We want to bid for a framework tender from the purchasing office that serves the region's technical colleges and public test labs. They need a motor-driven XY cross slide for the bench: it moves a sample or fixture under a camera, probe or dispenser. They'd take about 300 a year. We supply it bare, because the labs have their own motors, controllers and limit switches. Bids are scored on price and on repair, so wearing parts should be catalogue items, and a technician should manage with hand tools. Aim for a works cost of about €450.

It needs at least 380 x 300 mm of travel. Lying flat it carries 30 kg at up to 0.8 m/s and 2 m/s². Most heavy work is near the middle; if the edges need a lower figure, tell us plainly. Stood against a wall with the short axis vertical, it carries 10 kg. It should return to a point within 0.1 mm. The axes must be square within 0.1°, also after the upper one has been taken off for transport. Keep it within 750 x 650 mm and 155 mm high, and under 7 kg so that one person can carry it. It works indoors in dry rooms.

Some things are fixed by what they own. Their controllers expect 72 mm of travel per turn of the input shaft. Couplings have a 12 mm H7 bore and need 20 mm of plain shaft. Motor brackets have a chamfered 24 mm spigot, 2 mm high, and four M4 screws on a 30 mm square. Their largest stepper stalls at 3 N m, and students will jam it. Benches have M6 holes in groups of four, 50 x 57 mm, and we can choose where the groups go. Limit switches go on with M3 screws and ordinary M3 nuts, anywhere along each axis.

# The design

**What the loads come to**

Four cases matter. The slide above the lower rail weighs an estimated 3.5 kg, so X moves 33.5 kg. At 2 m/s² that takes 67 N, or about 75 N with friction. Upright, Y lifts 10.7 kg, which is 105 N. In a jam, 3 N m pulls with whatever the drive radius makes of it. The worst case is 30 kg at the far end of Y. That load sits 170 mm from the X rail's centreline: 294 N x 0.17 m = 50 N m, or 51 N m with the carriage's own weight. This tilting moment sets the limits of the guide.

**72 mm a turn picks the drive**

A ball screw with a 10 mm lead would turn at 4,800 rpm for 0.8 m/s, and would need 7.2:1 step-up gearing to suit the controllers. A toothed belt does it directly: 24 teeth of 3 mm pitch are 72 mm, and 0.8 m/s is 667 rpm. The pitch radius is 11.46 mm.

The belt is HTD 3M, 15 mm wide, polyurethane with steel cords, with a working pull of 135 N. That covers 75 N flat and leaves 30 N above the upright weight. It also limits the motor to 135 N x 11.46 mm = 1.55 N m in work. A 3 N m jam pulls 262 N: 22 N on each of the pulley's 12 meshing teeth, and 24 N on each of 11 teeth in the belt clamp. The teeth share that, but it is nearly twice the belt's working pull. On the idler both runs can pull that hard, 524 N in all.

**A guide that is also the beam**

Plain round rods held only at their ends are cheap, but they sag. Two 8 mm rods over 550 mm would drop 12 mm under 30 kg; at 16 mm they still drop about 0.8 mm. Recirculating rails would resist tilting better, but they need a straight machined bed and bought rails on each axis, which works against the cost aim.

So the beam is an aluminium 6063 extrusion, 45 mm wide and 43.5 mm high, with two hardened 8 mm rods rolled into its upper edges, 31 mm apart. The rods are supported along the whole profile. The belt's upper run lies in the channel between them, and the return run passes through the hollow below. One section serves both axes, 550 and 450 mm long. Slots underneath take M5 slot nuts, and a slot along each side takes the labs' M3 nuts.

**Four rollers, and what they cannot do**

Each carriage runs on four grooved track rollers, 8 x 24 x 11 mm, 56 mm apart along the rail. The tilting moment acts over the 31 mm between the rods. At the far end of Y it gives 51 N m / 31 mm / 2 rollers = 820 N, plus about 80 N of weight and 45 N from Y's offset (below), so about 950 N along a roller's axis. Braking Y at 2 m/s² adds 8.5 N m (below), or about 140 N. Stress in the axles and the 2.6 mm lips still has to be worked out, and the rollers will wear out early. Their lasting limit is an estimated 15 N m.

A second X rail would cure it. Its profile, rods and carriage add an estimated 2 kg, and the mass limit leaves 1.1 kg. As most heavy work is central, I keep one rail for work lying flat and state a lower load away from the middle. Upright work needs a stronger guide on X (below).

Each axle is held on both sides of its roller: its head in the carriage's floor, its upper journal in a pressed-in steel spacer. Two axles are fixed. The other two have a 0.4 mm throw; a hex key turns them from below to take up play, and a screw from above locks them.

**Keeping Y square when it comes off**

An adapter plate joins the axes. Two 6 mm dowels, 74 mm apart, enter reamed holes in the X carriage with 0.02 mm of play. Two tongues with 87 mm over their straight flanks fit a milled keyseat under Y with 0.03 mm. Together they allow 0.02/74 + 0.03/87, about 0.035°.

The four adapter screws must be reached beside the 45 mm profile. I use the first and third holes of each row, 56 mm apart, which leaves 1.25 mm between screw head and profile. Y therefore sits 16.5 mm off the carriage's centre, which costs 294 N x 16.5 mm = 4.9 N m of pitching moment. The outermost holes would be symmetrical but need a plate over 89 mm wide instead of 72.

**Pulley ends and the motor face**

A block at each end of a profile holds two sealed 6001 bearings in one through bore of 28 mm. The pulley's flanges are 26 mm, so shaft, pulley and flanges slide in as a finished spindle. The shaft is C45: 12.01 mm under bearings and pulley, and 11.99 mm outside them, so that the outer bearing and a coupling slide on. It stands out 24 mm. Upright, the load falls when the motor loses power, so Y's idler turns on the same shaft and offers its end to a brake.

A retainer on each side closes the bore and has a 24 mm recess for the bracket's spigot. The M4 holes on a 30 mm square are in both sides of every block, so a motor bracket fits on either side.

**Tension without slack in the belt ends**

Each belt end lies in a toothed steel cradle, screwed against a tensioner outside the carriage. The pair slides into the carriage's end as one. Two M3 screws draw it in, a middle screw stops it, and two M4 screws lock it. It moves 1.5 mm each way. Slackening the locks does not release the belt.

**Making 300 a year**

Carriages, blocks, covers, feet and adapter are milled from 6061. At 300 to 1,200 of each a year, tooling for castings would save little and the bores would still need machining. Bearing retainers and bumpers come eight to a product, 2,400 a year, and need no machining afterwards, so they are die-cast and moulded. Pulleys are cut from toothed aluminium bar, so no teeth are cut. Left and right blocks differ only in the side of a cable notch.

**Assembly and service**

1. Push the rods in and roll the lips. Fit feet under X and the adapter under Y.
2. Fit nuts, spacers, rollers and axles to each carriage.
3. Run the X carriage on, set its play, then fit blocks, bumpers and spindles.
4. Thread the belt, clamp and tension it, and close the ends.
5. Set the Y rail on its dowels, tighten four screws, and build Y the same way.

No cables or hoses are supplied. A notch at each end of a slide leads a sensor cable into the profile.

**Check against the brief**

- Travel: met, 432 x 332 mm between bumpers.
- 30 kg flat: missed away from the middle for lasting use. By estimate, at steady speed, it is 30 kg within 50 mm of the X rail's centreline and 8 kg at the ends of Y. With the load's centre 50 mm above the carriage, braking Y at 2 m/s² adds 30.7 kg x 2 m/s² x 138 mm above the X rods = 8.5 N m, which leaves 30 kg within about 20 mm and 7 kg at the ends; a taller load leaves less. Each kilogram of motor on Y, 248 mm out, takes 2.4 N m more: 8 mm or 1.3 kg less on its side. Roller life is to be tested. We ask the office whether this covers its central work; if not, X needs the second rail.
- 10 kg upright, Y vertical: missed, because there is no brake and the load falls when the motor loses power. The belt holds it, 105 N against 135 N. With its centre 50 mm off the carriage, the load tilts X by 105 N x 138 mm = 14.5 N m; Y's rail takes that past the rollers' 15 N m, so X needs a stronger guide. Roller life is to be tested. Before release, Y needs a brake that closes without power, on the shaft end at its idler; the model still lacks the brake. Holding takes 105 N x 11.46 mm = 1.2 N m, and the brake's margin, mounting, mass, price and release by the labs' controllers have to be worked out. X must stay level: lifting Y as well takes 132 N and leaves nothing to accelerate with.
- 0.8 m/s and 2 m/s²: the belt's pull suffices; running is to be tested. With the tensioners near mid-travel the bumpers absorb an estimated 4.6 J, but full load at full speed carries 10.7 J. Limit switches must stop the slide, which takes 160 mm at 2 m/s²; to catch a later stop, the bumpers must be larger.
- Return within 0.1 mm: to be tested.
- Squareness: not shown yet. The joint's play takes 0.035° of the 0.1°; errors in dowel holes, keyseat and roller bores come on top and need tolerances. The assembled axes are to be measured.
- Size: met, 661 x 561 x 137 mm, with Y inside that footprint at both ends of X.
- Mass: open until Y's brake and X's stronger guide are chosen. Without them the slide weighs about 5.9 kg by estimate, which leaves 1.1 kg.
- 72 mm a turn, shaft, bench holes and switch nuts: met, by 24 x 3 mm, 24 mm of shaft for 20, 50 x 57 mm in the feet and a 5.8 mm slot for 5.5 mm nuts.
- Bracket: screws met; the recess, 24 mm at its floor, must be sized to clear the spigot after painting.
- 3 N m jam: open. The belt's maker must confirm 262 N as a peak, or the belt must be wider; then it is to be tested. Our instructions should also tell the labs to limit motor current so that the motor gives at most 1.5 N m.
- Repair: partly met. Bearings, rollers, belts and screws are catalogue parts and hand tools suffice, with a small puller for the shaft bearings, but worn rods mean a new profile with rods. Rods that come out singly would need a new section, so we ask the office: does a spare profile with rods, stocked by us, score as a repair part? Belts and rods are open to dust. On X, the adapter covers one axle screw and two tensioner locks, so Y must come off to reach them.
- Dry rooms: met, with sealed bearings and chromed rods.
- €450: not costed, and Y's brake and X's stronger guide come on top. The rolled-in rods, the shared section and the pieces common to both axes serve it.

design.py (build123d, millimetres) builds the pieces and their assembly, and ends with product, the parts list, where each made piece names the folder of its shop programs. Its other words: bodies: what moves as one, the first standing still; joins: how the copies of a body hold; joints: a tree, each at 0 in the pose drawn; flexible: thin and springy; stops: copies that meet at the end of a range; couples: gears, screws, belts and cables; order: each copy with the way it comes from, and how far; show: about six seconds of the product at work; stands: false if it is held, hung or bolted down; mounted: what a wall, door or bench holds; carries: the load of its use; yearly: how many are made in a year; spec: the ratings, loads, sizes and flows of such a product; tools: tool points with their payload. Part 1 of 2:

FILE: design.py
"""XY cross slide: two 45 mm timing-belt slides, 72 mm a turn, without motors."""
import math
from collections import namedtuple

from build123d import *


# A slide's own frame: x along it, y across, z up from the profile's underside.
SIDES = (-1, 1)
UP = (Align.CENTER, Align.CENTER, Align.MIN)
DOWN = (Align.CENTER, Align.CENTER, Align.MAX)
EDGE = 0.4  # broken edges
LEAD_IN = 0.5  # chamfers of bores, shaft ends and tapped holes
PLAY = 0.1  # a side, round a spigot

# Metric screws
THREAD_PITCH = {3: 0.5, 4: 0.7, 5: 0.8, 6: 1}
CLEARANCE = {3: 3.4, 4: 4.5, 5: 5.5, 6: 6.6}
CAP_HEAD = {3: (5.5, 2.5), 4: (7, 3), 5: (8.5, 4)}  # ISO 4762: diameter, key
SUNK_HEAD, SUNK_RIM = {3: (5.5, 2), 4: (8, 2.5)}, 0.3  # ISO 14581 M3 and DIN 7991 M4: diameter, key; the rim above the cone
NUT = {5: (8, 4.7)}  # ISO 4032: across flats, height
DRILL_POINT = 140

# Profile
X_LENGTH, Y_LENGTH = 550, 450
WIDTH = 45
SHOULDER_Z = 31.5
NECK_Y = 17.3
ROD_D, ROD_Y, ROD_Z = 8, 15.5, 38
ROD_OUT = 3  # the rods' ends dowel the blocks
CHANNEL_Y, LIP_Z, LIP_R, LIP_TIP_R = 8.9, 43.5, 4, 1.2  # the lip is thickest at its root, where the rod lifts it
LIP_OPEN, ROD_GRIP = 0.4, 0.02  # the lips are extruded open, and rolled tight onto the rods
CHANNEL_Z, CEILING_Z = 35, 31  # floor of the channel, and top of the hollow under it
WALL = 2
RIB_Z, RIB_PITCH, RIB_COUNT, RIB_DEPTH = 9.5, 1.5, 8, 0.3
SWITCH_SLOT_Z, SWITCH_MOUTH = 26.3, 3.2
SWITCH_LIP, SWITCH_W, SWITCH_DEPTH = 1.4, 5.8, 4.3  # for ISO 4032 M3 nuts
SLOT_Y = 14.5
SLOT_MOUTH, SLOT_LIP, SLOT_W, SLOT_DEPTH, SLOT_BEVEL = 5.2, 1.8, 8.4, 6.3, 1.8  # slot 5 of 20-series profiles
KEYSEAT_L, KEYSEAT_W = 110, 5.5  # one slot's mouth under Y is milled to H8 for the adapter's tongues
LOW_PORT = (8, 7.5)
HIGH_PORT = (5.5, 29)
PORT_M, PORT_BOSS_R, PORT_SLIT, PORT_THREAD = 4, 3.7, 1.8, 11
PORTS = [(side * y, z) for y, z in (LOW_PORT, HIGH_PORT) for side in SIDES]

# Belt and pulleys, HTD 3M
BELT_PITCH, BELT_W = 3, 15
BELT_PULL = 135  # N, the working pull of this width
BELT_BACK, BELT_LAND = 0.8, 0.38  # outside and inside the cords
BELT_TOOTH = [(0.35, 1.15), (0.8, 0.75), (1.1, 0)]  # half a tooth: along the belt, below the land
TEETH = 24
LEAD = TEETH * BELT_PITCH
PITCH_R = LEAD / (2 * math.pi)
PULLEY_R = PITCH_R - BELT_LAND
GROOVE_W, GROOVE_DEPTH, TOOTH_TIP_R = 2, 1.3, 0.3
PULLEY_W = 16.6
FLANGE_D, FLANGE_T, FLANGE_HUB_D, FLANGE_HUB_T = 26, 1.2, 16, 0.5

# Shafts and their bearings
SHAFT_D, SHAFT_X, SHAFT_Z, SHAFT_OUT = 12, 26.5, 28.5, 24
SHAFT_FIT_D, PULLEY_BORE = SHAFT_D + 0.01, SHAFT_D + 0.03  # k6, tight in the bearings; the pulley slides on
SHAFT_END_D = SHAFT_D - 0.01  # h7 outside the bearing's seat: the bearing and a coupling's H7 bore slide on
KEY_W, KEY_L, KEY_CHAMFER, KEY_IN_SHAFT, KEY_IN_HUB = 4, 16, 0.2, 2.5, 1.8  # DIN 6885 A
BEARING_D, BEARING_W = 28, 8  # 6001, sealed
BEARING_Y = PULLEY_W / 2 + FLANGE_T + FLANGE_HUB_T
SPINDLE_Y = BEARING_Y + BEARING_W
END_FLOAT = 0.2  # between outer ring and retainer

# Pulley block
BLOCK_L, BLOCK_H = 48, 52
BLOCK_WALL = 8
CHAMBER_W, CHAMBER_Z0, CHAMBER_Z1, CHAMBER_R = 20, 13.5, 43.5, 5.5  # centred on the shaft: the belt meets a flange before a corner
UNDER_W, UNDER_H = 27, 12  # open pocket in the underside
WINDOW_W, WINDOW_H, WINDOW_R, WINDOW_DEPTH = 18, 7, 2.25, 9
WINDOW_Z = (CHAMBER_Z0 + WINDOW_H / 2, CHAMBER_Z1 - WINDOW_H / 2)
ROD_HOLE_D, ROD_HOLE_DEPTH = 8.2, 3.5
NOTCH_R = 1.75
FEED_L, FEED_DEPTH = 6.5, 4.1  # an ISO 4032 M3 nut lies flat in this notch, in line with the switch slot
FEED_R = 1.5  # its corners
CABLE_NOTCH, CABLE_NOTCH_Z = (7.3, 5, 8), 13  # along, across, high
NUT_NOTCH = (5, 6, 5)
MOTOR_SQUARE, MOTOR_M, MOTOR_THREAD = 30, 4, 7
SEAT_D, SEAT_DEPTH = 34, WIDTH / 2 - SPINDLE_Y - END_FLOAT
PIP_R, PIP_H, PIP_FILLET = 3, 1.2, 1.5  # clocks the retainer
RETAINER_ANGLES, RETAINER_M, RETAINER_SCREW_L = (90, 202, 338), 4, 12
RETAINER_THREAD = 13.5
RETAINER_SINK_D = SUNK_HEAD[RETAINER_M][0] + 2 * SUNK_RIM

# Bearing retainer
PILOT_D, PILOT_DEPTH = 24, 2.3  # takes a motor bracket's spigot
RETAINER_HOLE_D = 14
RELIEF_D, RELIEF_DEPTH = 22, 0.4  # clears the inner ring
MARK_D, MARK_DEPTH, MARK_R, MARK_ANGLES = 3, 0.2, 14.3, (30, 150, 255)  # ejector marks
DRAFT_OUT, DRAFT_IN = 2, 5

# End cover
COVER_T, COVER_RIM_T, COVER_SEAT_T = 7.5, 3, 2
COVER_SCREW_Y, COVER_SCREW_Z = 17.3, (5, 48)
COVER_M, COVER_SCREW_L, COVER_THREAD = 4, 10, 9.5
COVER_NOTCH, COVER_NOTCH_R = 10.5, 4.5
BADGE_L, BADGE_W, BADGE_DEPTH = 28, 6, 1.6
SPIGOT_H = 1.5
COVER_SCREWS = [(side * COVER_SCREW_Y, z) for side in SIDES for z in COVER_SCREW_Z]

# Bumper
BUMPER_D, BUMPER_L, BUMPER_R, BUMPER_Y, BUMPER_Z = 8.5, 6.5, 2.5, 18, 47.5
STEM_D, STEM_L, STEM_HOLE_D, STEM_HOLE_DEPTH = 4.08, 5, 4, 6
BARB_D, BARB_L, BARBS = 4.6, 1.8, 2

# Carriage
CARRIAGE_L, CARRIAGE_W, CARRIAGE_Z0, CARRIAGE_Z1, CORNER_R = 105, 90, 30, 57.5, 5
RECESS_W, RECESS_DEPTH = 42, 1.5
DECK_Z = CARRIAGE_Z1 - RECESS_DEPTH
LABEL_L, LABEL_W, LABEL_DEPTH = 26, 7, 3.5
TUNNEL_W, TUNNEL_Z, SKIRT_W, SKIRT_Z = 40, 44, 46, 32
ROOF_W, ROOF_Z = 34, 48  # guides the tensioners; the bumpers meet the carriage beside it
MOUNT_X, MOUNT_Y, MOUNT_M = (11.5, 44.5), 37, 5
MOUNTS = [(end * x, side * MOUNT_Y) for side in SIDES for end in SIDES for x in MOUNT_X]
NUT_POCKET_FLATS, NUT_POCKET_DEPTH, NUT_CORNER_R = NUT[MOUNT_M][0] + PLAY, 6, 1.25  # the flats take the torque, retaining compound the weight
NUT_RELIEF_R = NUT_POCKET_FLATS / math.sqrt(3) - NUT_CORNER_R + PLAY  # the cutter runs into the pocket's corners
DOWEL_D, DOWEL_L, DOWEL_LEAD, DOWEL_OUT = 6, 16, 1.2, 6  # ISO 8734 m6
DOWEL_SEAT_D, DOWEL_HOLE_D = DOWEL_D - 0.02, DOWEL_D + 0.02  # tight in the adapter, sliding in the carriage
DOWEL_X = -MOUNT_X[0]  # these two holes of the tool face are reamed
DOWELS = [(DOWEL_X, side * MOUNT_Y) for side in SIDES]
FLAG_PITCH, FLAG_Z, FLAG_M, FLAG_THREAD = 10, 50.5, 3, 6
LOCK_X, LOCK_Y, LOCK_M, LOCK_SEAT_Z, LOCK_HEAD_W, LOCK_SCREW_L = 44, 14, 4, 52, 7.5, 8  # with thread locker
FLUTE_COUNT, FLUTE_DEPTH = 5, 0.2  # ribbed bands of the deck
FLUTES = [side * LOCK_Y + (k - (FLUTE_COUNT - 1) / 2) * RIB_PITCH for side in SIDES for k in range(FLUTE_COUNT)]
ADJUST = 1.5  # a tensioner's travel each way
TENSIONER_X = CARRIAGE_L / 2 - ADJUST  # its front in mid-travel: it never stands out of the carriage

# Rollers and axles; the fixed side is +y. Each axle is borne on both sides of its roller:
# its head in the bay's floor, its journal in the spacer. It is drawn up to 4.5 kN, with thread locker.
ROLLER_BORE, ROLLER_D, ROLLER_W = 8, 24, 11  # LFR50/8-8 track roller
ROLLER_ROOT_D, ROLLER_RING_D, ROLLER_SEAL_D = 20.6, 12, 18
ROLLER_X, ROLLER_Y = 28, ROD_Y + (ROD_D + ROLLER_ROOT_D) / 2
ROLLER_Z0, ROLLER_Z1 = ROD_Z - ROLLER_W / 2, ROD_Z + ROLLER_W / 2
BAY_D = 25.5  # pocket of a roller
THROAT_W = 7.5  # the cutter's neck passes through the bay's floor
HEAD_HOLE_D, SPACER_SEAT_D = 11, 10.5  # bored in line, H7
SPACER_D, SPACER_BORE, SPACER_T = SPACER_SEAT_D + 0.03, 7, 4.5  # pressed into the bay's roof
SPACER_Z1 = ROLLER_Z1 + SPACER_T
AXLE_PLAY, AXLE_LEAD_IN = 0.04, 0.3  # before plating
AXLE_HEAD_D, AXLE_HEAD_H, AXLE_KEY = HEAD_HOLE_D - AXLE_PLAY, ROLLER_Z0 - CARRIAGE_Z0, 4  # flush, so that it passes a switch's screws
AXLE_SOCKET_DEPTH, AXLE_HOLE_DEPTH = 3, 3.3
PIN_D, PIN_L, JOURNAL_D = ROLLER_BORE - AXLE_PLAY, ROLLER_W - 0.2, SPACER_BORE - AXLE_PLAY
FIXED_M, FIXED_L = 6, 24.5
FIXED_JOURNAL_L, FIXED_THREAD = 13.5, 9.5
THROW, ECCENTRIC_L, ECCENTRIC_THREAD = 0.4, 15, 7.5
ECCENTRIC_M, ECCENTRIC_SCREW_L, ECCENTRIC_SEAT_Z, ECCENTRIC_BORE_D = 5, 10, 51.5, 12  # turned from below, locked by a screw from above

# Tensioner, and the belt clamp that is screwed under it; x from the tensioner's front
TENSIONER_W = ROOF_W - 2 * PLAY
FRONT_L, REBATE_R, TAIL_R, WING_Z = 10, 3, 2, 46
CLAMP_X, CLAMP_L, CLAMP_W = FRONT_L + REBATE_R, 34, 32
TENSIONER_L = CLAMP_X + CLAMP_L
CRADLE_W, CRADLE_Z0, CRADLE_SLOT_W = 16.8, 36.5, 15.2  # runs 0.5 clear of the channel
LAND_Z = round(SHAFT_Z + PULLEY_R, 1)
KEEL_Z = round(SHAFT_Z + PITCH_R + BELT_BACK - 0.2, 1)  # squeezes the belt
GRIP_X, GRIP_TEETH = 2, 11
GRIP_Z = LAND_Z - GROOVE_DEPTH + GROOVE_W / 2
GRIPS = [-CLAMP_X - GRIP_X - k * BELT_PITCH for k in range(GRIP_TEETH)]
LAST_TOOTH_X = TENSIONER_X + GRIPS[-1] - BELT_PITCH  # one tooth hooks behind the clamp
PINCH_M, PINCH_SCREW_L, PINCH_PITCH, PINCH_Y = 3, 4, 20, 12
PINCH_SINK_D = SUNK_HEAD[PINCH_M][0] + 2 * (SUNK_RIM + PLAY)
PINCHES = [(end * PINCH_PITCH / 2 - CLAMP_X - CLAMP_L / 2, side * PINCH_Y) for end in SIDES for side in SIDES]
LOCKS = [(LOCK_X - TENSIONER_X, side * LOCK_Y) for side in SIDES]
LUG_T, LUG_R, LUG_PLAY, ARCH_Z = 4, 2.8, 0.2, 52
DRAW_Y, DRAW_Z, DRAW_M, DRAW_SCREW_L, DRAW_THREAD = 7, 50.3, 3, 12, 9
JACK_Z, JACK_M, JACK_SCREW_L = 51.5, 4, 6
LUG_DEPTH = LUG_T + 2 * ADJUST

# Feet and adapter; x along the profile that they carry
PLATE_T, PAD_H = 11, 2
FOOT_L, FOOT_W, FOOT_PAD_W, FOOT_X = 65, 70, 52, (-189, 222)
FOOT_HOLES, FOOT_M, FOOT_BORE_D, FOOT_SEAT_Z = (50, 57), 6, 11, 3.5
FOOT_SLOT_PITCH, ADAPTER_SLOT_PITCH = 30, 60
SLOT_M, SLOT_SCREW_L, SLOT_BORE_D, SLOT_BORE_DEPTH = 5, 10, 9.5, 6.7
TONGUE_L, TONGUE_H, TONGUE_R, TONGUE_INSET, TONGUE_LEAD_IN = 10, 1.5, 1, 0.5, 0.3  # one at each end of a plate, both in the same slot
FOOT_TONGUE_W, ADAPTER_TONGUE_W = SLOT_MOUTH - 2 * PLAY, KEYSEAT_W - 0.03
ADAPTER_HOLES = (2 * MOUNT_Y, sum(MOUNT_X))
ADAPTER_L, ADAPTER_W, ADAPTER_BORE_D, ADAPTER_SEAT_Z = CARRIAGE_W, 72, 9.5, 3
ADAPTER_X = (MOUNT_X[0] - MOUNT_X[1]) / 2  # on the first and third hole of each row
ADAPTER_SCREW_L = 30
ADAPTER_DOWELS = [(y, ADAPTER_X - x) for x, y in DOWELS]

# T-slot nut, slot 5
SLOT_NUT_L, SLOT_NUT_W, SLOT_NUT_B, SLOT_NUT_EDGE = 11.5, 8, 3.7, 2.4
SLOT_NUT_NECK, SLOT_NUT_RIB, SLOT_NUT_END, SLOT_NUT_BALL, SLOT_NUT_OUT = 4.8, 0.8, 4, 2, 0.8

# The two slides as they stand
X_CARRIAGE, Y_CARRIAGE, Y_SHIFT = -25.5, -6.5, 4
PAYLOAD_KG, UPRIGHT_KG = 30, 10
STALL_NM = 3  # the largest stepper that the buyer bolts on, in a jam: 262 N on 12 teeth of the pulley and 11 of the clamp
Slide = namedtuple("Slide", "name frame length carriage drive_end shaft_side")
X_SLIDE = Slide("X", Location((0, 0, PLATE_T)), X_LENGTH, X_CARRIAGE, 1, -1)
Y_SLIDE = Slide("Y", Location((X_CARRIAGE + ADAPTER_X, Y_SHIFT, 2 * PLATE_T + CARRIAGE_Z1), (0, 0, 90)), Y_LENGTH, Y_CARRIAGE, -1, 1)
SLIDES = (X_SLIDE, Y_SLIDE)


# Hole features, cut down from the current locations

def tap_drill(m):
    return m - THREAD_PITCH[m]


def point_length(d):
    return d / 2 / math.tan(math.radians(DRILL_POINT / 2))


def drill_depth(m, thread):
    return thread + 3 * THREAD_PITCH[m]


def bored(d, depth):
    Cylinder(d / 2, depth, align=DOWN, mode=Mode.SUBTRACT)


def drilled(d, depth):
    bored(d, depth)
    with Locations((0, 0, -depth)):
        Cone(0, d / 2, point_length(d), align=DOWN, mode=Mode.SUBTRACT)


def countersunk(d):
    Cone(0, d / 2, d / 2, align=DOWN, mode=Mode.SUBTRACT)


def tapped(m, thread):
    drilled(tap_drill(m), drill_depth(m, thread))
    bored(m, thread)


def across(x, way=1):
    """The plane square to the slide at x, facing that way along it; its y is up."""
    return Plane((x, 0, 0), x_dir=(0, way, 0), z_dir=(way, 0, 0))


def block_side(side):
    """A side face of the pulley block, centred on the shaft; its y is up."""
    return Plane((SHAFT_X, side * WIDTH / 2, SHAFT_Z), x_dir=(-side, 0, 0), z_dir=(0, side, 0))


def polar(r, angles):
    return [(r * math.cos(math.radians(a)), r * math.sin(math.radians(a))) for a in angles]


def near(sketch, *points):
    """The sketch's corners at these points."""
    return [sketch.vertices().sort_by_distance((*p, 0))[0] for p in points]


# Profile and rods

def profile_section(lift=0):
    """lift: how far the lips stand open before they are rolled."""
    half, top = WIDTH / 2, LIP_Z + lift
    seat_r, seat_z = (ROD_D - ROD_GRIP * (not lift) + lift) / 2, ROD_Z + lift / 2
    mouth = math.sqrt(seat_r ** 2 - (NECK_Y - ROD_Y) ** 2)
    inner_y, switch_y = half - WALL, half - SWITCH_DEPTH - WALL
    floor_z, switch_z = SLOT_DEPTH + WALL, SWITCH_SLOT_Z - SWITCH_W / 2 - WALL
    boss_in, boss_out = (HIGH_PORT[0] + side * PORT_BOSS_R for side in SIDES)
    hollow = [(LOW_PORT[0] - PORT_BOSS_R, WALL), (LOW_PORT[0] - PORT_BOSS_R, LOW_PORT[1]), (LOW_PORT[0], LOW_PORT[1]), (LOW_PORT[0], floor_z), (inner_y, floor_z),
              (inner_y, switch_z), (switch_y, switch_z), (switch_y, CEILING_Z), (boss_out, CEILING_Z), (boss_out, HIGH_PORT[1]), (boss_in, HIGH_PORT[1]), (boss_in, CEILING_Z)]
    with BuildSketch() as section:
        Polygon((0, 0), (half, 0), (half, SHOULDER_Z), (NECK_Y, SHOULDER_Z), (NECK_Y, top), (CHANNEL_Y, top), (CHANNEL_Y, CHANNEL_Z), (0, CHANNEL_Z), align=None)
        with Locations((ROD_Y, seat_z)):
            Circle(seat_r, mode=Mode.SUBTRACT)
        fillet(near(section, (CHANNEL_Y, top)), LIP_R)
        fillet(near(section, (NECK_Y, top)), LIP_TIP_R)
        fillet(near(section, (half, SHOULDER_Z), (CHANNEL_Y, CHANNEL_Z)), 1.5)
        fillet(near(section, (half, 0), (NECK_Y, SHOULDER_Z)), 1)
        fillet(near(section, (NECK_Y, seat_z + mouth), (NECK_Y, seat_z - mouth)), 0.4)
        # Hollow for the belt's return run, with open screw ports
        Polygon((0, WALL), *hollow, (0, CEILING_Z), align=None, mode=Mode.SUBTRACT)
        fillet(near(section, hollow[0], *hollow[4:7]), 1)
        fillet(near(section, hollow[7]), 5)
        fillet(near(section, hollow[8], hollow[11]), 1.5)
        with Locations(LOW_PORT, HIGH_PORT):
            Circle(PORT_BOSS_R)
            Circle(tap_drill(PORT_M) / 2, mode=Mode.SUBTRACT)
        with Locations((LOW_PORT[0], LOW_PORT[1] + PORT_BOSS_R / 2), (HIGH_PORT[0], HIGH_PORT[1] - PORT_BOSS_R / 2)):
            Rectangle(PORT_SLIT, PORT_BOSS_R + 1, mode=Mode.SUBTRACT)
        # Mounting slot
        slot = [(SLOT_MOUTH / 2, 0), (SLOT_MOUTH / 2, SLOT_LIP), (SLOT_W / 2, SLOT_LIP), (SLOT_W / 2, SLOT_DEPTH - SLOT_BEVEL), (SLOT_W / 2 - SLOT_BEVEL, SLOT_DEPTH)]
        Polygon(*[(SLOT_Y + y, z) for y, z in slot], *[(SLOT_Y - y, z) for y, z in slot[::-1]], align=None, mode=Mode.SUBTRACT)
        # Slot for limit switches
        with Locations((half - SWITCH_LIP / 2, SWITCH_SLOT_Z)):
            Rectangle(SWITCH_LIP, SWITCH_MOUTH, mode=Mode.SUBTRACT)
        with Locations((half - (SWITCH_LIP + SWITCH_DEPTH) / 2, SWITCH_SLOT_Z)):
            RectangleRounded(SWITCH_DEPTH - SWITCH_LIP, SWITCH_W, 0.4, mode=Mode.SUBTRACT)
        # Ribbed band
        with Locations(*[(half, RIB_Z + k * RIB_PITCH) for k in range(RIB_COUNT)]):
            Polygon((0, RIB_PITCH / 3), (-RIB_DEPTH, 0), (0, -RIB_PITCH / 3), align=None, mode=Mode.SUBTRACT)
        mirror(about=Plane.YZ)
    return section.sketch


def profile(length, keyseat, lift=0):
    section = across(0) * profile_section(lift)
    with BuildPart() as part:
        extrude(section, amount=length / 2, both=True)
        with Locations(*[across(end * length / 2, end) for end in SIDES]), Locations(*PORTS):
            bored(PORT_M, PORT_THREAD)
        if keyseat:
            with BuildSketch(), Locations((0, SLOT_Y)):
                SlotOverall(KEYSEAT_L, KEYSEAT_W)
            extrude(amount=SLOT_LIP, mode=Mode.SUBTRACT)
    return part.part


def make_x_profile():
    return profile(X_LENGTH, keyseat=False)


def make_y_profile():
    return profile(Y_LENGTH, keyseat=True)


def rod(length):
    with BuildPart() as part:
        Cylinder(ROD_D / 2, length + 2 * ROD_OUT)
        chamfer(part.edges().filter_by(GeomType.CIRCLE), LEAD_IN)
    return part.part


def make_x_rod():
    return rod(X_LENGTH)


def make_y_rod():
    return rod(Y_LENGTH)


# Pulley blocks; x = 0 is the face that lies on the profile

def seat_outline():
    with BuildSketch() as seat:
        Circle(SEAT_D / 2)
        with Locations((0, PIP_H - PIP_R - SEAT_D / 2)):
            Circle(PIP_R, mode=Mode.SUBTRACT)
        fillet(near(seat, (-PIP_R, -SEAT_D / 2), (PIP_R, -SEAT_D / 2)), PIP_FILLET)
    return seat.sketch


def block_notches(cable_side):
    """Notches in the inner face, open at its rim: middle of the mouth (y, z), then length, width and height."""
    return [*[((side * SLOT_Y, 0), NUT_NOTCH[0], NUT_NOTCH[1], 2 * NUT_NOTCH[2]) for side in SIDES],
            ((cable_side * WIDTH / 2, CABLE_NOTCH_Z), CABLE_NOTCH[0], 2 * CABLE_NOTCH[1], CABLE_NOTCH[2])]


def block(cable_side):
    seat = seat_outline()
    inner, outer = across(0, -1), across(BLOCK_L)
    with BuildPart() as part:
        Box(BLOCK_L, WIDTH, BLOCK_H, align=(Align.MIN, Align.CENTER, Align.MIN))
        chamfer(part.edges().filter_by(Axis.Y, reverse=True), EDGE)
        # Pulley chamber, and the pocket that reaches the lower screws
        with BuildSketch(outer):
            with Locations((0, (CHAMBER_Z0 + CHAMBER_Z1) / 2)):
                RectangleRounded(CHAMBER_W, CHAMBER_Z1 - CHAMBER_Z0, CHAMBER_R)
            RectangleRounded(UNDER_W, 2 * UNDER_H, CHAMBER_R)
        extrude(amount=BLOCK_WALL - BLOCK_L, mode=Mode.SUBTRACT)
        chamfer(part.faces().sort_by(Axis.X)[-1].inner_wires()[0].edges(), EDGE)
        with Locations(outer), Locations(*COVER_SCREWS):
            tapped(COVER_M, COVER_THREAD)
            countersunk(COVER_M + 2 * EDGE)
        # Inner face: belt windows, screw holes, seats of rods and bumpers, notches
        with BuildSketch(inner):
            with Locations(*[(0, z) for z in WINDOW_Z]):
                RectangleRounded(WINDOW_W, WINDOW_H, WINDOW_R)
        extrude(amount=-WINDOW_DEPTH, mode=Mode.SUBTRACT)
        with Locations(inner):
            with Locations(*PORTS):
                bored(CLEARANCE[PORT_M], BLOCK_WALL)
            with Locations(*[(side * ROD_Y, ROD_Z) for side in SIDES]):
                drilled(ROD_HOLE_D, ROD_HOLE_DEPTH)
                countersunk(ROD_HOLE_D + 2 * EDGE)
            with Locations(*[(side * BUMPER_Y, BUMPER_Z) for side in SIDES]):
                drilled(STEM_HOLE_D, STEM_HOLE_DEPTH)
                countersunk(STEM_HOLE_D + 2 * EDGE)
        for middle, length, width, height in block_notches(cable_side):
            with BuildSketch(across(0)):
                with Locations(middle):
                    RectangleRounded(width, height, NOTCH_R)
            extrude(amount=length, mode=Mode.SUBTRACT)
        # Side faces: notches that feed the switch nuts, bearing bore, retainer seats, motor holes
        for side in SIDES:
            face = block_side(side)
            with BuildSketch(face), Locations((side * SHAFT_X, SWITCH_SLOT_Z - SHAFT_Z)):
                RectangleRounded(2 * FEED_L, SWITCH_W, FEED_R)
            extrude(amount=-FEED_DEPTH, mode=Mode.SUBTRACT)
            extrude(face * seat, amount=-SEAT_DEPTH, mode=Mode.SUBTRACT)
            with Locations(face):
                bored(BEARING_D, WIDTH / 2)
                with Locations((0, 0, -SEAT_DEPTH)):
                    countersunk(BEARING_D + 2 * EDGE)
                with Locations(*polar(SEAT_D / 2, RETAINER_ANGLES)):
                    tapped(RETAINER_M, RETAINER_THREAD)
                    bored(CLEARANCE[RETAINER_M], SEAT_DEPTH)
                    countersunk(RETAINER_SINK_D + 2 * PLAY)
                with GridLocations(MOTOR_SQUARE, MOTOR_SQUARE, 2, 2):
                    tapped(MOTOR_M, MOTOR_THREAD)
                    countersunk(MOTOR_M + 2 * LEAD_IN)
    return part.part


def make_right_block():
    return block(-1)


def make_left_block():
    return block(1)


def make_bearing_retainer():
    """z = 0 lies on the floor of its seat."""
    outside, inside = math.tan(math.radians(DRAFT_OUT)), math.tan(math.radians(DRAFT_IN))
    rim, floor = SEAT_D / 2 - PLAY, SEAT_DEPTH - PILOT_DEPTH
    with BuildPart() as part:
        with BuildSketch(Plane.XZ) as section:
            Polygon((rim, 0), (rim - outside * SEAT_DEPTH, SEAT_DEPTH), (PILOT_D / 2 + inside * PILOT_DEPTH, SEAT_DEPTH), (PILOT_D / 2, floor),
                    (RETAINER_HOLE_D / 2 + inside * floor, floor), (RETAINER_HOLE_D / 2, RELIEF_DEPTH), (RELIEF_D / 2 - RELIEF_DEPTH, RELIEF_DEPTH), (RELIEF_D / 2, 0), align=None)
            fillet(near(section, (PILOT_D / 2, floor)), 0.8)
        revolve(axis=Axis.Z)
        with Locations((0, 0, SEAT_DEPTH)):
            with Locations(*polar(SEAT_D / 2, RETAINER_ANGLES)):
                Cone(CLEARANCE[RETAINER_M] / 2, CLEARANCE[RETAINER_M] / 2 + inside * SEAT_DEPTH, SEAT_DEPTH, align=DOWN, mode=Mode.SUBTRACT)
                countersunk(RETAINER_SINK_D)
            with Locations((0, PIP_H - PIP_R - SEAT_D / 2)):
                Cone(PIP_R + 3 * PLAY, PIP_R + 3 * PLAY + outside * SEAT_DEPTH, SEAT_DEPTH, align=DOWN, mode=Mode.SUBTRACT)
            with Locations(*polar(MARK_R, MARK_ANGLES)):
                Cone(MARK_D / 2 - MARK_DEPTH, MARK_D / 2, MARK_DEPTH, align=DOWN, mode=Mode.SUBTRACT)
    return part.part


def make_end_cover():
    """x = 0 lies on the block."""
    with BuildPart() as part:
        with BuildSketch(Plane.XZ):
            with BuildLine():
                Polyline((COVER_RIM_T, BLOCK_H), (0, BLOCK_H), (0, 0), (COVER_RIM_T, 0))
                ThreePointArc((COVER_RIM_T, 0), (COVER_T, BLOCK_H / 2), (COVER_RIM_T, BLOCK_H))
            make_face()
        extrude(amount=WIDTH / 2, both=True)
        chamfer(part.faces().sort_by(Axis.X)[0].edges(), EDGE)
        with BuildSketch(across(0)):
            with Locations((0, (CHAMBER_Z0 + CHAMBER_Z1) / 2)):
                RectangleRounded(CHAMBER_W - 2 * PLAY, CHAMBER_Z1 - CHAMBER_Z0 - 2 * PLAY, CHAMBER_R - PLAY)
        extrude(amount=-SPIGOT_H)
        chamfer(part.faces().sort_by(Axis.X)[0].edges(), EDGE)
        with BuildSketch(across(COVER_SEAT_T)):
            with Locations((0, BLOCK_H / 2)), GridLocations(WIDTH, BLOCK_H, 2, 2):
                RectangleRounded(2 * COVER_NOTCH, 2 * COVER_NOTCH, COVER_NOTCH_R)
        extrude(amount=COVER_T, mode=Mode.SUBTRACT)
        with BuildSketch(across(COVER_T - BADGE_DEPTH)):
            with Locations((0, SHAFT_Z)):
                SlotOverall(BADGE_L, BADGE_W)
        extrude(amount=COVER_T, mode=Mode.SUBTRACT)
        with Locations(across(COVER_SEAT_T)), Locations(*COVER_SCREWS):
            bored(CLEARANCE[COVER_M], COVER_SEAT_T)
    return part.part


def make_bumper():
    barbs = [(d / 2, (k + 1) * BARB_L - STEM_L) for k in range(BARBS) for d in (BARB_D, STEM_D)]
    with BuildPart() as part:
        with BuildSketch(Plane.XZ) as section:
            Polygon((0, -STEM_L), (STEM_D / 2 - EDGE, -STEM_L), *barbs, (STEM_D / 2, 0), (BUMPER_D / 2, 0), (BUMPER_D / 2, BUMPER_L), (0, BUMPER_L), align=None)
            fillet(near(section, (BUMPER_D / 2, BUMPER_L)), BUMPER_R)
        revolve(axis=Axis.Z)
    return part.part


# Spindles; z = 0 is the middle of the belt, and the key lies toward +x

def shaft(top):
    with BuildPart() as part:
        Cylinder(SHAFT_FIT_D / 2, 2 * SPINDLE_Y)
        if top > SPINDLE_Y:
            Cylinder(SHAFT_END_D / 2, top, align=UP)
        chamfer([part.edges().sort_by(Axis.Z)[k] for k in (0, -1)], LEAD_IN)
        with BuildSketch(across(SHAFT_D / 2 - KEY_IN_SHAFT)):
            SlotOverall(KEY_L, KEY_W, rotation=90)
        extrude(amount=KEY_W, mode=Mode.SUBTRACT)
    return part.part


def make_drive_shaft():
    return shaft(WIDTH / 2 + SHAFT_OUT)


def make_idler_shaft():
    return shaft(SPINDLE_Y)


def pulley_section():
    """Round grooves; each tooth's tip is rounded into them."""
    groove_r, step = GROOVE_W / 2, 360 / TEETH
    groove, tip, apart = PULLEY_R - GROOVE_DEPTH + groove_r, PULLEY_R - TOOTH_TIP_R, groove_r + TOOTH_TIP_R
    flank = math.degrees(math.acos((groove ** 2 + tip ** 2 - apart ** 2) / (2 * groove * tip)))
    at = lambda r, angle: Vector(*polar(r, [angle])[0])
    with BuildSketch() as section:
        with BuildLine():
            for angle in [k * step for k in range(TEETH)]:
                mouth = [at(groove, angle) + (at(tip, angle + side * flank) - at(groove, angle)) * (groove_r / apart) for side in SIDES]
                RadiusArc(at(PULLEY_R, angle - flank), mouth[0], -TOOTH_TIP_R)
                ThreePointArc(mouth[0], at(groove - groove_r, angle), mouth[1])
                RadiusArc(mouth[1], at(PULLEY_R, angle + flank), -TOOTH_TIP_R)
                RadiusArc(at(PULLEY_R, angle + flank), at(PULLEY_R, angle + step - flank), -PULLEY_R)
        make_face()
    return section.sketch


def make_pulley():
    section = pulley_section()
    with BuildPart() as part:
        extrude(section, amount=PULLEY_W / 2, both=True)
        Cylinder(PULLEY_BORE / 2, PULLEY_W, mode=Mode.SUBTRACT)
        with Locations(*[Plane((0, 0, end * PULLEY_W / 2), z_dir=(0, 0, end)) for end in SIDES]):
            countersunk(SHAFT_D + 2 * LEAD_IN)
        Box(SHAFT_D / 2 + KEY_IN_HUB, KEY_W, PULLEY_W, align=(Align.MIN, Align.CENTER, Align.CENTER), mode=Mode.SUBTRACT)
    return part.part


def make_pulley_flange():
    with BuildPart() as part:
        Cylinder(FLANGE_D / 2, FLANGE_T, align=UP)
        Cylinder(FLANGE_HUB_D / 2, FLANGE_T + FLANGE_HUB_T, align=UP)
        Hole(SHAFT_D / 2 + PLAY / 2)
    return part.part


# Carriage

def lug_outline(r):
    """The arch round the three tension screws."""
    slope = math.atan2(ARCH_Z - DRAW_Z, DRAW_Y)
    dy, dz = r * math.sin(slope), r * math.cos(slope)
    with BuildSketch() as lug:
        with BuildLine():
            Polyline((-DRAW_Y - r, DRAW_Z), (-DRAW_Y - r, TUNNEL_Z), (DRAW_Y + r, TUNNEL_Z), (DRAW_Y + r, DRAW_Z))
            for side in SIDES:
                RadiusArc((side * (DRAW_Y + r), DRAW_Z), (side * (DRAW_Y + dy), DRAW_Z + dz), -side * r)
                Line((side * (DRAW_Y + dy), DRAW_Z + dz), (side * dy, ARCH_Z + dz))
            RadiusArc((-dy, ARCH_Z + dz), (dy, ARCH_Z + dz), r)
        make_face()
    return lug.sketch


def nut_pocket_outline():
    with BuildSketch() as pocket:
        RegularPolygon(NUT_POCKET_FLATS / 2, 6, major_radius=False)
        with PolarLocations(NUT_RELIEF_R, 6):
            Circle(NUT_CORNER_R)
    return pocket.sketch


def make_carriage():
    notch, nut_pocket = lug_outline(LUG_R + LUG_PLAY), nut_pocket_outline()
    top, bottom = Plane.XY.offset(CARRIAGE_Z1), Plane.XY.offset(CARRIAGE_Z0)
    with BuildPart() as part:
        with BuildSketch(bottom):
            RectangleRounded(CARRIAGE_L, CARRIAGE_W, CORNER_R)
        extrude(amount=CARRIAGE_Z1 - CARRIAGE_Z0)
        chamfer(part.edges().filter_by(Axis.Z, reverse=True), EDGE)
        # Tunnel for the profile, and the ribbed recess in the top
        with BuildSketch(across(0)):
            Rectangle(ROOF_W, 2 * ROOF_Z)
            Rectangle(TUNNEL_W, 2 * TUNNEL_Z)
            Rectangle(SKIRT_W, 2 * SKIRT_Z)
            Polygon((-RECESS_W / 2, DECK_Z), (RECESS_W / 2, DECK_Z), (RECESS_W / 2 + RECESS_DEPTH, CARRIAGE_Z1), (-RECESS_W / 2 - RECESS_DEPTH, CARRIAGE_Z1), align=None)
            with Locations(*[(y, DECK_Z) for y in FLUTES]):
                RegularPolygon(FLUTE_DEPTH, 4)
        extrude(amount=CARRIAGE_L / 2, both=True, mode=Mode.SUBTRACT)
        with BuildSketch(top):
            SlotOverall(LABEL_L, LABEL_W)
        extrude(amount=-RECESS_DEPTH - LABEL_DEPTH, mode=Mode.SUBTRACT)
        # Roller bays, open to the tunnel; their floors bear the axles' heads, their roofs the spacers
        for z0, z1, width in ((SKIRT_Z, TUNNEL_Z, BAY_D), (CARRIAGE_Z0, SKIRT_Z, THROAT_W)):
            with BuildSketch(Plane.XY.offset(z0)):
                with GridLocations(2 * ROLLER_X, 0, 2, 1):
                    SlotCenterToCenter(2 * ROLLER_Y, width, rotation=90)
            extrude(amount=z1 - z0, mode=Mode.SUBTRACT)
        with Locations(Plane(bottom.origin, x_dir=(1, 0, 0), z_dir=(0, 0, -1))), GridLocations(2 * ROLLER_X, 2 * ROLLER_Y, 2, 2):
            bored(HEAD_HOLE_D, SKIRT_Z - CARRIAGE_Z0)
            countersunk(HEAD_HOLE_D + 2 * AXLE_LEAD_IN)
            bored(SPACER_SEAT_D, SPACER_Z1 - CARRIAGE_Z0)
        with Locations(top):
            with Locations(*[(end * ROLLER_X, ROLLER_Y) for end in SIDES]):
                bored(FIXED_M, CARRIAGE_Z1 - SPACER_Z1)
                countersunk(FIXED_M + 2 * EDGE)
            with Locations(*[(end * ROLLER_X, -ROLLER_Y) for end in SIDES]):
                bored(CLEARANCE[ECCENTRIC_M], CARRIAGE_Z1 - SPACER_Z1)
                bored(ECCENTRIC_BORE_D, CARRIAGE_Z1 - ECCENTRIC_SEAT_Z)
            # Tool face: M5 screws pass down to captive nuts
            for mount in MOUNTS:
                d = DOWEL_HOLE_D if mount in DOWELS else CLEARANCE[MOUNT_M]
                with Locations(mount):
                    bored(d, CARRIAGE_Z1 - CARRIAGE_Z0)
                    countersunk(d + 2 * EDGE)
        with BuildSketch(bottom):
            with Locations(*MOUNTS):
                add(nut_pocket)
        extrude(amount=NUT_POCKET_DEPTH, mode=Mode.SUBTRACT)
        # Slots of the screws that lock the tensioners
        for z, width in ((LOCK_SEAT_Z, LOCK_HEAD_W), (ROOF_Z, CLEARANCE[LOCK_M])):
            with BuildSketch(top):
                with GridLocations(2 * LOCK_X, 2 * LOCK_Y, 2, 2):
                    SlotCenterToCenter(2 * ADJUST, width)
            extrude(amount=z - CARRIAGE_Z1, mode=Mode.SUBTRACT)
        for end in SIDES:
            face = across(end * CARRIAGE_L / 2, end)
            extrude(face * notch, amount=LUG_DEPTH, dir=(-end, 0, 0), mode=Mode.SUBTRACT)
            with Locations(face.offset(-LUG_DEPTH)), Locations(*[(side * DRAW_Y, DRAW_Z) for side in SIDES]):
                tapped(DRAW_M, DRAW_THREAD)
        # Holes for a switch flag
        with Locations(Plane((0, CARRIAGE_W / 2, FLAG_Z), x_dir=(1, 0, 0), z_dir=(0, 1, 0))), GridLocations(FLAG_PITCH, 0, 2, 1):
            tapped(FLAG_M, FLAG_THREAD)
    return part.part


def axle(throw, length):
    """A socket head on z = 0, the roller's pin under it, and then the journal; a cone leads from one to the other."""
    top = Plane.XY.offset(AXLE_HEAD_H)
    with BuildPart() as part:
        with Locations((throw, 0)):
            Cylinder(PIN_D / 2, PIN_L, align=DOWN)
        Cone(JOURNAL_D / 2, JOURNAL_D / 2 + PIN_L, PIN_L, align=DOWN, mode=Mode.INTERSECT)
        Cylinder(JOURNAL_D / 2, length, align=DOWN)
        Cylinder(AXLE_HEAD_D / 2, AXLE_HEAD_H, align=UP)
        chamfer([part.edges().sort_by(Axis.Z)[k] for k in (0, -1)], AXLE_LEAD_IN)
        with BuildSketch(top):
            RegularPolygon(AXLE_KEY / 2, 6, major_radius=False)
        extrude(amount=-AXLE_SOCKET_DEPTH, mode=Mode.SUBTRACT)
        with Locations(top):
            drilled(AXLE_KEY, AXLE_HOLE_DEPTH)
    return part.part


def make_fixed_axle():
    blank = axle(0, FIXED_JOURNAL_L)
    with BuildPart() as part:
        add(blank)
        with Locations((0, 0, -FIXED_JOURNAL_L)):
            Cylinder(FIXED_M / 2, FIXED_L - FIXED_JOURNAL_L, align=DOWN)
            Cone(FIXED_M / 2, JOURNAL_D / 2 - AXLE_LEAD_IN, (JOURNAL_D - FIXED_M) / 2 - AXLE_LEAD_IN, align=DOWN)
        chamfer(part.edges().sort_by(Axis.Z)[0], LEAD_IN)
    return part.part


def make_eccentric_axle():
    blank = axle(THROW, ECCENTRIC_L)
    with BuildPart() as part:
        add(blank)
        with Locations(Plane((0, 0, -ECCENTRIC_L), z_dir=(0, 0, -1))):
            tapped(ECCENTRIC_M, ECCENTRIC_THREAD)
    return part.part


def make_roller_spacer():
    """z = 0 is the end that lies on its seat's floor; the other bears on the roller's inner ring."""
    with BuildPart() as part:
        Cylinder(SPACER_D / 2, SPACER_T, align=UP)
        chamfer(part.edges().sort_by(Axis.Z)[0], AXLE_LEAD_IN)
        Hole(SPACER_BORE / 2)
        with Locations((0, 0, SPACER_T)):
            countersunk(SPACER_BORE + 2 * AXLE_LEAD_IN)
    return part.part


def make_belt_clamp():
    """A toothed cradle under the belt; four screws of its own draw it up against the tensioner's keel."""
    with BuildPart() as part:
        with BuildSketch(across(-CLAMP_X)):
            with Locations((0, TUNNEL_Z)):
                Rectangle(CLAMP_W, WING_Z - TUNNEL_Z, align=UP[1:])
                Rectangle(CRADLE_W, TUNNEL_Z - CRADLE_Z0, align=DOWN[1:])
            with Locations((0, LAND_Z)):
                Rectangle(CRADLE_SLOT_W, WING_Z - LAND_Z, align=UP[1:], mode=Mode.SUBTRACT)
        extrude(amount=-CLAMP_L)
        with BuildSketch(Plane.XZ):
            with Locations(*[(x, GRIP_Z) for x in GRIPS]):
                Circle(GROOVE_W / 2)
        extrude(amount=CRADLE_W / 2, both=True, mode=Mode.SUBTRACT)
        with Locations((0, 0, WING_Z)), Locations(*PINCHES):
            bored(PINCH_M, WING_Z - TUNNEL_Z)
    return part.part


def tensioner_outline():
    """Its round rear corners lead it into the carriage."""
    with BuildSketch() as outline:
        Rectangle(TENSIONER_L, TENSIONER_W, align=(Align.MAX, Align.CENTER))
        fillet(outline.vertices().group_by(Axis.X)[0], TAIL_R)
    return outline.sketch


def make_tensioner():
    """A plate that slides under the carriage's roof, with a lug for the tension screws and a keel on the belt's back."""
    plate, lug = Plane.XY.offset(TUNNEL_Z) * tensioner_outline(), across(0) * lug_outline(LUG_R)
    with BuildPart() as part:
        extrude(plate, amount=ROOF_Z - TUNNEL_Z, dir=(0, 0, 1))
        extrude(lug, amount=LUG_T, dir=(-1, 0, 0))
        with BuildSketch(across(0)), Locations((0, KEEL_Z)):
            Rectangle(BELT_W, TUNNEL_Z - KEEL_Z, align=UP[1:])
        extrude(amount=-TENSIONER_L)
        # Rebates for the clamp's flanges
        with BuildSketch(Plane.XY.offset(TUNNEL_Z)), Locations((-FRONT_L - TENSIONER_L / 2, 0)), GridLocations(0, BELT_W + TENSIONER_W, 1, 2):
            RectangleRounded(TENSIONER_L, TENSIONER_W, REBATE_R)
        extrude(amount=WING_Z - TUNNEL_Z, mode=Mode.SUBTRACT)
        with Locations((0, 0, ROOF_Z)):
            with Locations(*LOCKS):
                bored(LOCK_M, ROOF_Z - TUNNEL_Z)
            with Locations(*PINCHES):
                bored(CLEARANCE[PINCH_M], ROOF_Z - WING_Z)
                Cone(CLEARANCE[PINCH_M] / 2, PINCH_SINK_D / 2, (PINCH_SINK_D - CLEARANCE[PINCH_M]) / 2, align=DOWN, mode=Mode.SUBTRACT)
        with Locations(across(0)):
            with Locations(*[(side * DRAW_Y, DRAW_Z) for side in SIDES]):
                bored(CLEARANCE[DRAW_M], LUG_T)
            with Locations((0, JACK_Z)):
                bored(JACK_M, LUG_T)
    return part.part


# Plates under the profiles

def tongues(length):
    return [(end * ((length - TONGUE_L) / 2 - TONGUE_INSET), SLOT_Y) for end in SIDES]


def mounting_plate(length, width, pad_w, pad_r, tongue_w, slot_pitch, holes, m, bore_d, seat_z, dowels):
    with BuildPart() as part:
        with BuildSketch():
            RectangleRounded(length, width, CORNER_R)
        extrude(amount=PLATE_T - PAD_H)
        chamfer(part.edges().filter_by(Axis.Z, reverse=True), EDGE)
        with BuildSketch(across(0)) as pad:
            with Locations((0, PLATE_T)):
                Rectangle(pad_w, 2 * PAD_H, align=DOWN[1:])
            if pad_r:
                fillet(pad.vertices().group_by(Axis.Y)[-1], pad_r)
        extrude(amount=length / 2, both=True)
        with BuildSketch(Plane.XY.offset(PLATE_T)):
            with Locations(*tongues(length)):
                RectangleRounded(TONGUE_L, tongue_w, TONGUE_R)
        extrude(amount=TONGUE_H)
        chamfer(part.edges().group_by(Axis.Z)[-1], TONGUE_LEAD_IN)
        for x, y in dowels:
            with Locations((x, y, PLATE_T)):
                bored(DOWEL_SEAT_D, PLATE_T)
                countersunk(DOWEL_D + 2 * EDGE)
        with Locations((0, 0, PLATE_T)), GridLocations(*holes, 2, 2):
            bored(CLEARANCE[m], PLATE_T)
            bored(bore_d, PLATE_T - seat_z)
        with Locations(Plane((0, 0, 0), x_dir=(1, 0, 0), z_dir=(0, 0, -1))), GridLocations(slot_pitch, 2 * SLOT_Y, 2, 2):
            bored(CLEARANCE[SLOT_M], PLATE_T)
            bored(SLOT_BORE_D, SLOT_BORE_DEPTH)
    return part.part


FOOT = (FOOT_L, FOOT_W, FOOT_PAD_W, PAD_H, FOOT_TONGUE_W, FOOT_SLOT_PITCH, FOOT_HOLES, FOOT_M, FOOT_BORE_D, FOOT_SEAT_Z, [])
ADAPTER = (ADAPTER_L, ADAPTER_W, WIDTH, 0, ADAPTER_TONGUE_W, ADAPTER_SLOT_PITCH, ADAPTER_HOLES, MOUNT_M, ADAPTER_BORE_D, ADAPTER_SEAT_Z, ADAPTER_DOWELS)


def make_foot():
    return mounting_plate(*FOOT)


def make_adapter_plate():
    return mounting_plate(*ADAPTER)


# Bought parts

def centres(slide):
    return slide.length + 2 * SHAFT_X


def clamp_set(slide):
    """How far both tensioners stand outward of mid-travel, for a whole number of teeth between them."""
    spare = 2 * centres(slide) + LEAD - 2 * LAST_TOOTH_X
    return (spare - BELT_PITCH * round(spare / BELT_PITCH)) / 2


def belt_teeth(slide):
    return round((2 * centres(slide) + LEAD - 2 * (LAST_TOOTH_X + clamp_set(slide))) / BELT_PITCH) + 1


def on_belt(slide, s, h):
    """The point (x, z) that lies s along the cords from the middle of the upper run, and h outside them."""
    run, wrap, r = centres(slide), LEAD / 2, PITCH_R + h
    laps, s = divmod(s + run / 2, run + wrap)
    way, turn = (-1) ** int(laps), max(s - run, 0) / PITCH_R
    return way * (min(s, run) - run / 2 + r * math.sin(turn)), SHAFT_Z + way * r * math.cos(turn)


def belt(slide):
    end_x = LAST_TOOTH_X + clamp_set(slide)
    tooth = [(-u, depth) for u, depth in BELT_TOOTH[::-1]] + BELT_TOOTH
    inside = [on_belt(slide, slide.carriage + end_x + k * BELT_PITCH + u, -BELT_LAND - depth) for k in range(belt_teeth(slide)) for u, depth in tooth]
    with BuildSketch(Plane.XZ) as back:
        with Locations((0, SHAFT_Z)):
            SlotCenterToCenter(centres(slide), 2 * (PITCH_R + BELT_BACK))
    with BuildPart() as part:
        extrude(Face(back.sketch.wire(), [Wire.make_polygon([(x, 0, z) for x, z in inside[::-1]])]).moved(Pos(Y=-BELT_W / 2)), amount=BELT_W, dir=(0, 1, 0))
        with Locations((slide.carriage, 0, SHAFT_Z)):
            Box(2 * end_x - BELT_PITCH, BELT_W, 2 * PITCH_R, align=UP, mode=Mode.SUBTRACT)
    return part.part


def make_x_belt():
    return belt(X_SLIDE)


def make_y_belt():
    return belt(Y_SLIDE)


def ring(bore, outside, width):
    with BuildPart() as part:
        Cylinder(outside / 2, width, align=UP)
        Hole(bore / 2)
    return part.part


def make_bearing_inner():
    return ring(SHAFT_D, 17.1, BEARING_W)


def make_bearing_outer():
    return ring(17.7, BEARING_D, BEARING_W)


def make_roller_inner():
    with BuildPart() as part:
        add(ring(ROLLER_BORE, ROLLER_RING_D, ROLLER_W))
        chamfer(part.edges().filter_by(GeomType.CIRCLE).sort_by(SortBy.RADIUS)[:2], 0.3)
    return part.part


def make_roller():
    with BuildPart() as part:
        with BuildSketch(Plane.XZ):
            Polygon((ROLLER_RING_D / 2 + PLAY, EDGE), (ROLLER_SEAL_D / 2, EDGE), (ROLLER_SEAL_D / 2, 0), (ROLLER_D / 2, 0),
                    (ROLLER_D / 2, ROLLER_W), (ROLLER_SEAL_D / 2, ROLLER_W), (ROLLER_SEAL_D / 2, ROLLER_W - EDGE), (ROLLER_RING_D / 2 + PLAY, ROLLER_W - EDGE), align=None)
            with Locations((ROLLER_Y - ROD_Y, ROLLER_W / 2)):
                Circle(ROD_D / 2, mode=Mode.SUBTRACT)  # a gothic groove, as one arc
        revolve(axis=Axis.Z)
    return part.part


def make_key():
    with BuildPart() as part:
        with BuildSketch():
            SlotOverall(KEY_L, KEY_W)
        extrude(amount=KEY_W)
        chamfer(part.faces().sort_by(Axis.Z)[0].edges() + part.faces().sort_by(Axis.Z)[-1].edges(), KEY_CHAMFER)
    return part.part


def make_dowel():
    """Its lead goes in first, on z = 0."""
    with BuildPart() as part:
        with Locations((0, 0, DOWEL_LEAD)):
            Cylinder(DOWEL_D / 2, DOWEL_L - DOWEL_LEAD, align=UP)
        fillet(part.edges().sort_by(Axis.Z)[-1], LEAD_IN)
        Cone(DOWEL_D / 2 - DOWEL_LEAD * math.tan(math.radians(15)), DOWEL_D / 2, DOWEL_LEAD, align=UP)
    return part.part


def socket(top, key, depth):
    extrude(Face(Wire.make_polygon([(x, y, top) for x, y in polar(key / math.sqrt(3), range(0, 360, 60))])), amount=depth, dir=(0, 0, -1), mode=Mode.SUBTRACT)


def cap_screw(m, length):
    head_d, key = CAP_HEAD[m]
    with BuildPart() as part:
        Cylinder(head_d / 2, m, align=UP)
        Cylinder(m / 2, length, align=DOWN)
        chamfer([part.edges().sort_by(Axis.Z)[k] for k in (0, -1)], m / 10)
        socket(m, key, 0.55 * m)
    return part.part

def sunk_screw(m, length):
    head_d, key = SUNK_HEAD[m]
    with BuildPart() as part:
        Cylinder(head_d / 2, SUNK_RIM, align=DOWN)
        with Locations((0, 0, -SUNK_RIM)):
            Cone(m / 2, head_d / 2, (head_d - m) / 2, align=DOWN)
        Cylinder(m / 2, length, align=DOWN)
        chamfer(part.edges().sort_by(Axis.Z)[0], m / 10)
        socket(0, key, 0.44 * m)
    return part.part


def make_jack_screw():
    with BuildPart() as part:
        Cylinder(JACK_M / 2, JACK_SCREW_L, align=DOWN)
        chamfer(part.edges().sort_by(Axis.Z)[0], JACK_M / 10)
        socket(0, JACK_M / 2, JACK_M / 2)
    return part.part


def nut(m):
    flats, height = NUT[m]
    with BuildPart() as part:
        with BuildSketch():
            RegularPolygon(flats / 2, 6, major_radius=False)
        extrude(amount=height)
        Hole(m / 2)
    return part.part


def make_slot_nut():
    half = [(SLOT_NUT_W / 2 - SLOT_NUT_B + SLOT_NUT_EDGE, -SLOT_NUT_B), (SLOT_NUT_W / 2, -SLOT_NUT_EDGE), (SLOT_NUT_W / 2, 0), (SLOT_NUT_NECK / 2, 0), (SLOT_NUT_NECK / 2, SLOT_NUT_RIB)]
    with BuildPart() as part:
        with BuildSketch(across(-SLOT_NUT_END)):
            Polygon(*half, *[(-y, z) for y, z in half[::-1]], align=None)
        extrude(amount=SLOT_NUT_L)
        with Locations((SLOT_NUT_L - SLOT_NUT_END - SLOT_NUT_BALL / 2 - 0.6, 0, SLOT_NUT_BALL / 2 - SLOT_NUT_B - SLOT_NUT_OUT)):
            Sphere(SLOT_NUT_BALL / 2)  # sprung ball
        Hole(SLOT_M / 2)
    return part.part


# Places

FLIP = Location((0, 0, 0), (180, 0, 0))
ENDS = [(slide, end) for slide in SLIDES for end in SIDES]
SHAFT_ENDS = [(slide, end) for slide, end in ENDS if end == slide.drive_end or slide is Y_SLIDE]  # Y's idler has one too, for a brake
CORNERS = [(slide, end, side) for slide, end in ENDS for side in SIDES]


def facing(end):
    return Rot(Z=90 - 90 * end)


def at_block(slide, end):
    return slide.frame * facing(end) * Pos(slide.length / 2, 0, 0)


def at_retainer(slide, end, side):
    return at_block(slide, end) * block_side(side).location


def at_spindle(slide, end):
    """Turned so that the pulley's grooves meet the belt's teeth."""
    ahead = (slide.carriage + end * (LAST_TOOTH_X + clamp_set(slide) - centres(slide) / 2)) % BELT_PITCH
    axis = Plane((end * centres(slide) / 2, 0, SHAFT_Z), x_dir=(0, 0, 1), z_dir=(0, 1, 0))
    return slide.frame * axis.location * Rot(Z=360 * ahead / LEAD)


def at_spindle_side(slide, end, side):
    return at_spindle(slide, end) * Rot(X=90 - 90 * side)


def at_carriage(slide):
    return slide.frame * Pos(slide.carriage, 0, 0)


def at_axle(slide, end, side, z):
    return at_carriage(slide) * Pos(end * ROLLER_X, side * ROLLER_Y, z)


def at_roller(slide, end, side):
    return at_axle(slide, end, side, ROLLER_Z0) * Pos(X=-end * THROW * (side < 0))


def at_clamp(slide, end):
    return at_carriage(slide) * facing(end) * Pos(TENSIONER_X + clamp_set(slide), 0, 0)


FEET = [Pos(x, 0, 0) for x in FOOT_X]
AT_ADAPTER = at_carriage(X_SLIDE) * Pos(ADAPTER_X, 0, CARRIAGE_Z1) * Rot(Z=90)
SLOT_SCREWS = [plate * Pos(end * pitch / 2, side * SLOT_Y, 0) * facing(-end)
               for plate, pitch in ((FEET[0], FOOT_SLOT_PITCH), (FEET[1], FOOT_SLOT_PITCH), (AT_ADAPTER, ADAPTER_SLOT_PITCH)) for end in SIDES for side in SIDES]

if __name__ == "__main__":
    x_rod, y_rod, left_block, right_block = make_x_rod(), make_y_rod(), make_left_block(), make_right_block()
    end_cover, retainer, bumper, foot = make_end_cover(), make_bearing_retainer(), make_bumper(), make_foot()
    drive_shaft, idler_shaft, pulley, flange, key = make_drive_shaft(), make_idler_shaft(), make_pulley(), make_pulley_flange(), make_key()
    bearing_inner, bearing_outer, roller, roller_inner = make_bearing_inner(), make_bearing_outer(), make_roller(), make_roller_inner()
    carriage, fixed_axle, eccentric_axle, spacer = make_carriage(), make_fixed_axle(), make_eccentric_axle(), make_roller_spacer()
    belt_clamp, tensioner, jack_screw, slot_nut = make_belt_clamp(), make_tensioner(), make_jack_screw(), make_slot_nut()
    block_screw, cover_screw, lock_screw = cap_screw(PORT_M, 2 * BLOCK_WALL), cap_screw(COVER_M, COVER_SCREW_L), cap_screw(LOCK_M, LOCK_SCREW_L)
    draw_screw, slot_screw, adapter_screw = cap_screw(DRAW_M, DRAW_SCREW_L), cap_screw(SLOT_M, SLOT_SCREW_L), cap_screw(MOUNT_M, ADAPTER_SCREW_L)
    retainer_screw, clamp_screw = sunk_screw(RETAINER_M, RETAINER_SCREW_L), sunk_screw(PINCH_M, PINCH_SCREW_L)
    axle_screw, mount_nut, dowel = cap_screw(ECCENTRIC_M, ECCENTRIC_SCREW_L), nut(MOUNT_M), make_dowel()

    assembly = Compound(children=[
        X_SLIDE.frame * make_x_profile(),  # X profile-1
        Y_SLIDE.frame * make_y_profile(),  # Y profile-1
        *[X_SLIDE.frame * Location((0, side * ROD_Y, ROD_Z), (0, 90, 0)) * x_rod for side in SIDES],  # X rod
        *[Y_SLIDE.frame * Location((0, side * ROD_Y, ROD_Z), (0, 90, 0)) * y_rod for side in SIDES],  # Y rod
        *[at_block(s, -1) * left_block for s in SLIDES],  # Left block
        *[at_block(s, 1) * right_block for s in SLIDES],  # Right block
        *[at_block(*e) * across(BLOCK_WALL).location * Pos(*p) * block_screw for e in ENDS for p in PORTS],  # Block screw
        *[at_block(s, end) * across(0, -1).location * Pos(side * BUMPER_Y, BUMPER_Z) * bumper for s, end, side in CORNERS],  # Bumper
        *[at_block(*e) * Pos(BLOCK_L, 0, 0) * end_cover for e in ENDS],  # End cover
        *[at_block(*e) * across(BLOCK_L + COVER_SEAT_T).location * Pos(*p) * cover_screw for e in ENDS for p in COVER_SCREWS],  # Cover screw
        *[at_retainer(*c) * Pos(Z=-SEAT_DEPTH) * retainer for c in CORNERS],  # Bearing retainer
        *[at_retainer(*c) * Pos(*p) * retainer_screw for c in CORNERS for p in polar(SEAT_D / 2, RETAINER_ANGLES)],  # Retainer screw
        *[at_spindle_side(s, end, s.shaft_side) * drive_shaft for s, end in SHAFT_ENDS],  # Drive shaft
        at_spindle(X_SLIDE, -X_SLIDE.drive_end) * idler_shaft,  # Idler shaft-1
        *[at_spindle(*e) * Location((SHAFT_D / 2 - KEY_IN_SHAFT, 0, 0), (0, 90, 0)) * key for e in ENDS],  # Key
        *[at_spindle(*e) * pulley for e in ENDS],  # Pulley
        *[at_spindle_side(*c) * Pos(Z=PULLEY_W / 2) * flange for c in CORNERS],  # Pulley flange
        *[at_spindle_side(*c) * Pos(Z=BEARING_Y) * bearing_inner for c in CORNERS],  # Bearing inner ring
        *[at_spindle_side(*c) * Pos(Z=BEARING_Y) * bearing_outer for c in CORNERS],  # Bearing outer ring
        X_SLIDE.frame * make_x_belt(),  # X belt-1
        Y_SLIDE.frame * make_y_belt(),  # Y belt-1
        *[at_carriage(s) * carriage for s in SLIDES],  # Carriage
        *[at_carriage(s) * Pos(*p, CARRIAGE_Z0 + NUT_POCKET_DEPTH) * FLIP * mount_nut for s in SLIDES for p in MOUNTS],  # Mounting nut
        *[at_roller(*c) * roller for c in CORNERS],  # Roller
        *[at_roller(*c) * roller_inner for c in CORNERS],  # Roller inner ring
        *[at_axle(*c, SPACER_Z1) * FLIP * spacer for c in CORNERS],  # Roller spacer
        *[at_axle(*e, 1, ROLLER_Z0) * FLIP * fixed_axle for e in ENDS],  # Fixed axle
        *[at_axle(s, end, -1, ROLLER_Z0) * facing(-end) * FLIP * eccentric_axle for s, end in ENDS],  # Eccentric axle
        *[at_axle(*e, -1, ECCENTRIC_SEAT_Z) * axle_screw for e in ENDS],  # Axle screw
        *[at_clamp(*e) * belt_clamp for e in ENDS],  # Belt clamp
        *[at_clamp(*e) * tensioner for e in ENDS],  # Tensioner
        *[at_clamp(*e) * Pos(*p, ROOF_Z - PLAY) * clamp_screw for e in ENDS for p in PINCHES],  # Clamp screw
        *[at_clamp(s, end) * across(0).location * Pos(side * DRAW_Y, DRAW_Z) * draw_screw for s, end, side in CORNERS],  # Tension screw
        *[at_carriage(s) * across(end * (CARRIAGE_L / 2 - LUG_DEPTH + JACK_SCREW_L), end).location * Pos(0, JACK_Z) * jack_screw for s, end in ENDS],  # Jack screw
        *[at_clamp(*e) * Pos(*p, LOCK_SEAT_Z) * lock_screw for e in ENDS for p in LOCKS],  # Lock screw
        *[place * foot for place in FEET],  # Foot
        AT_ADAPTER * make_adapter_plate(),  # Adapter plate-1
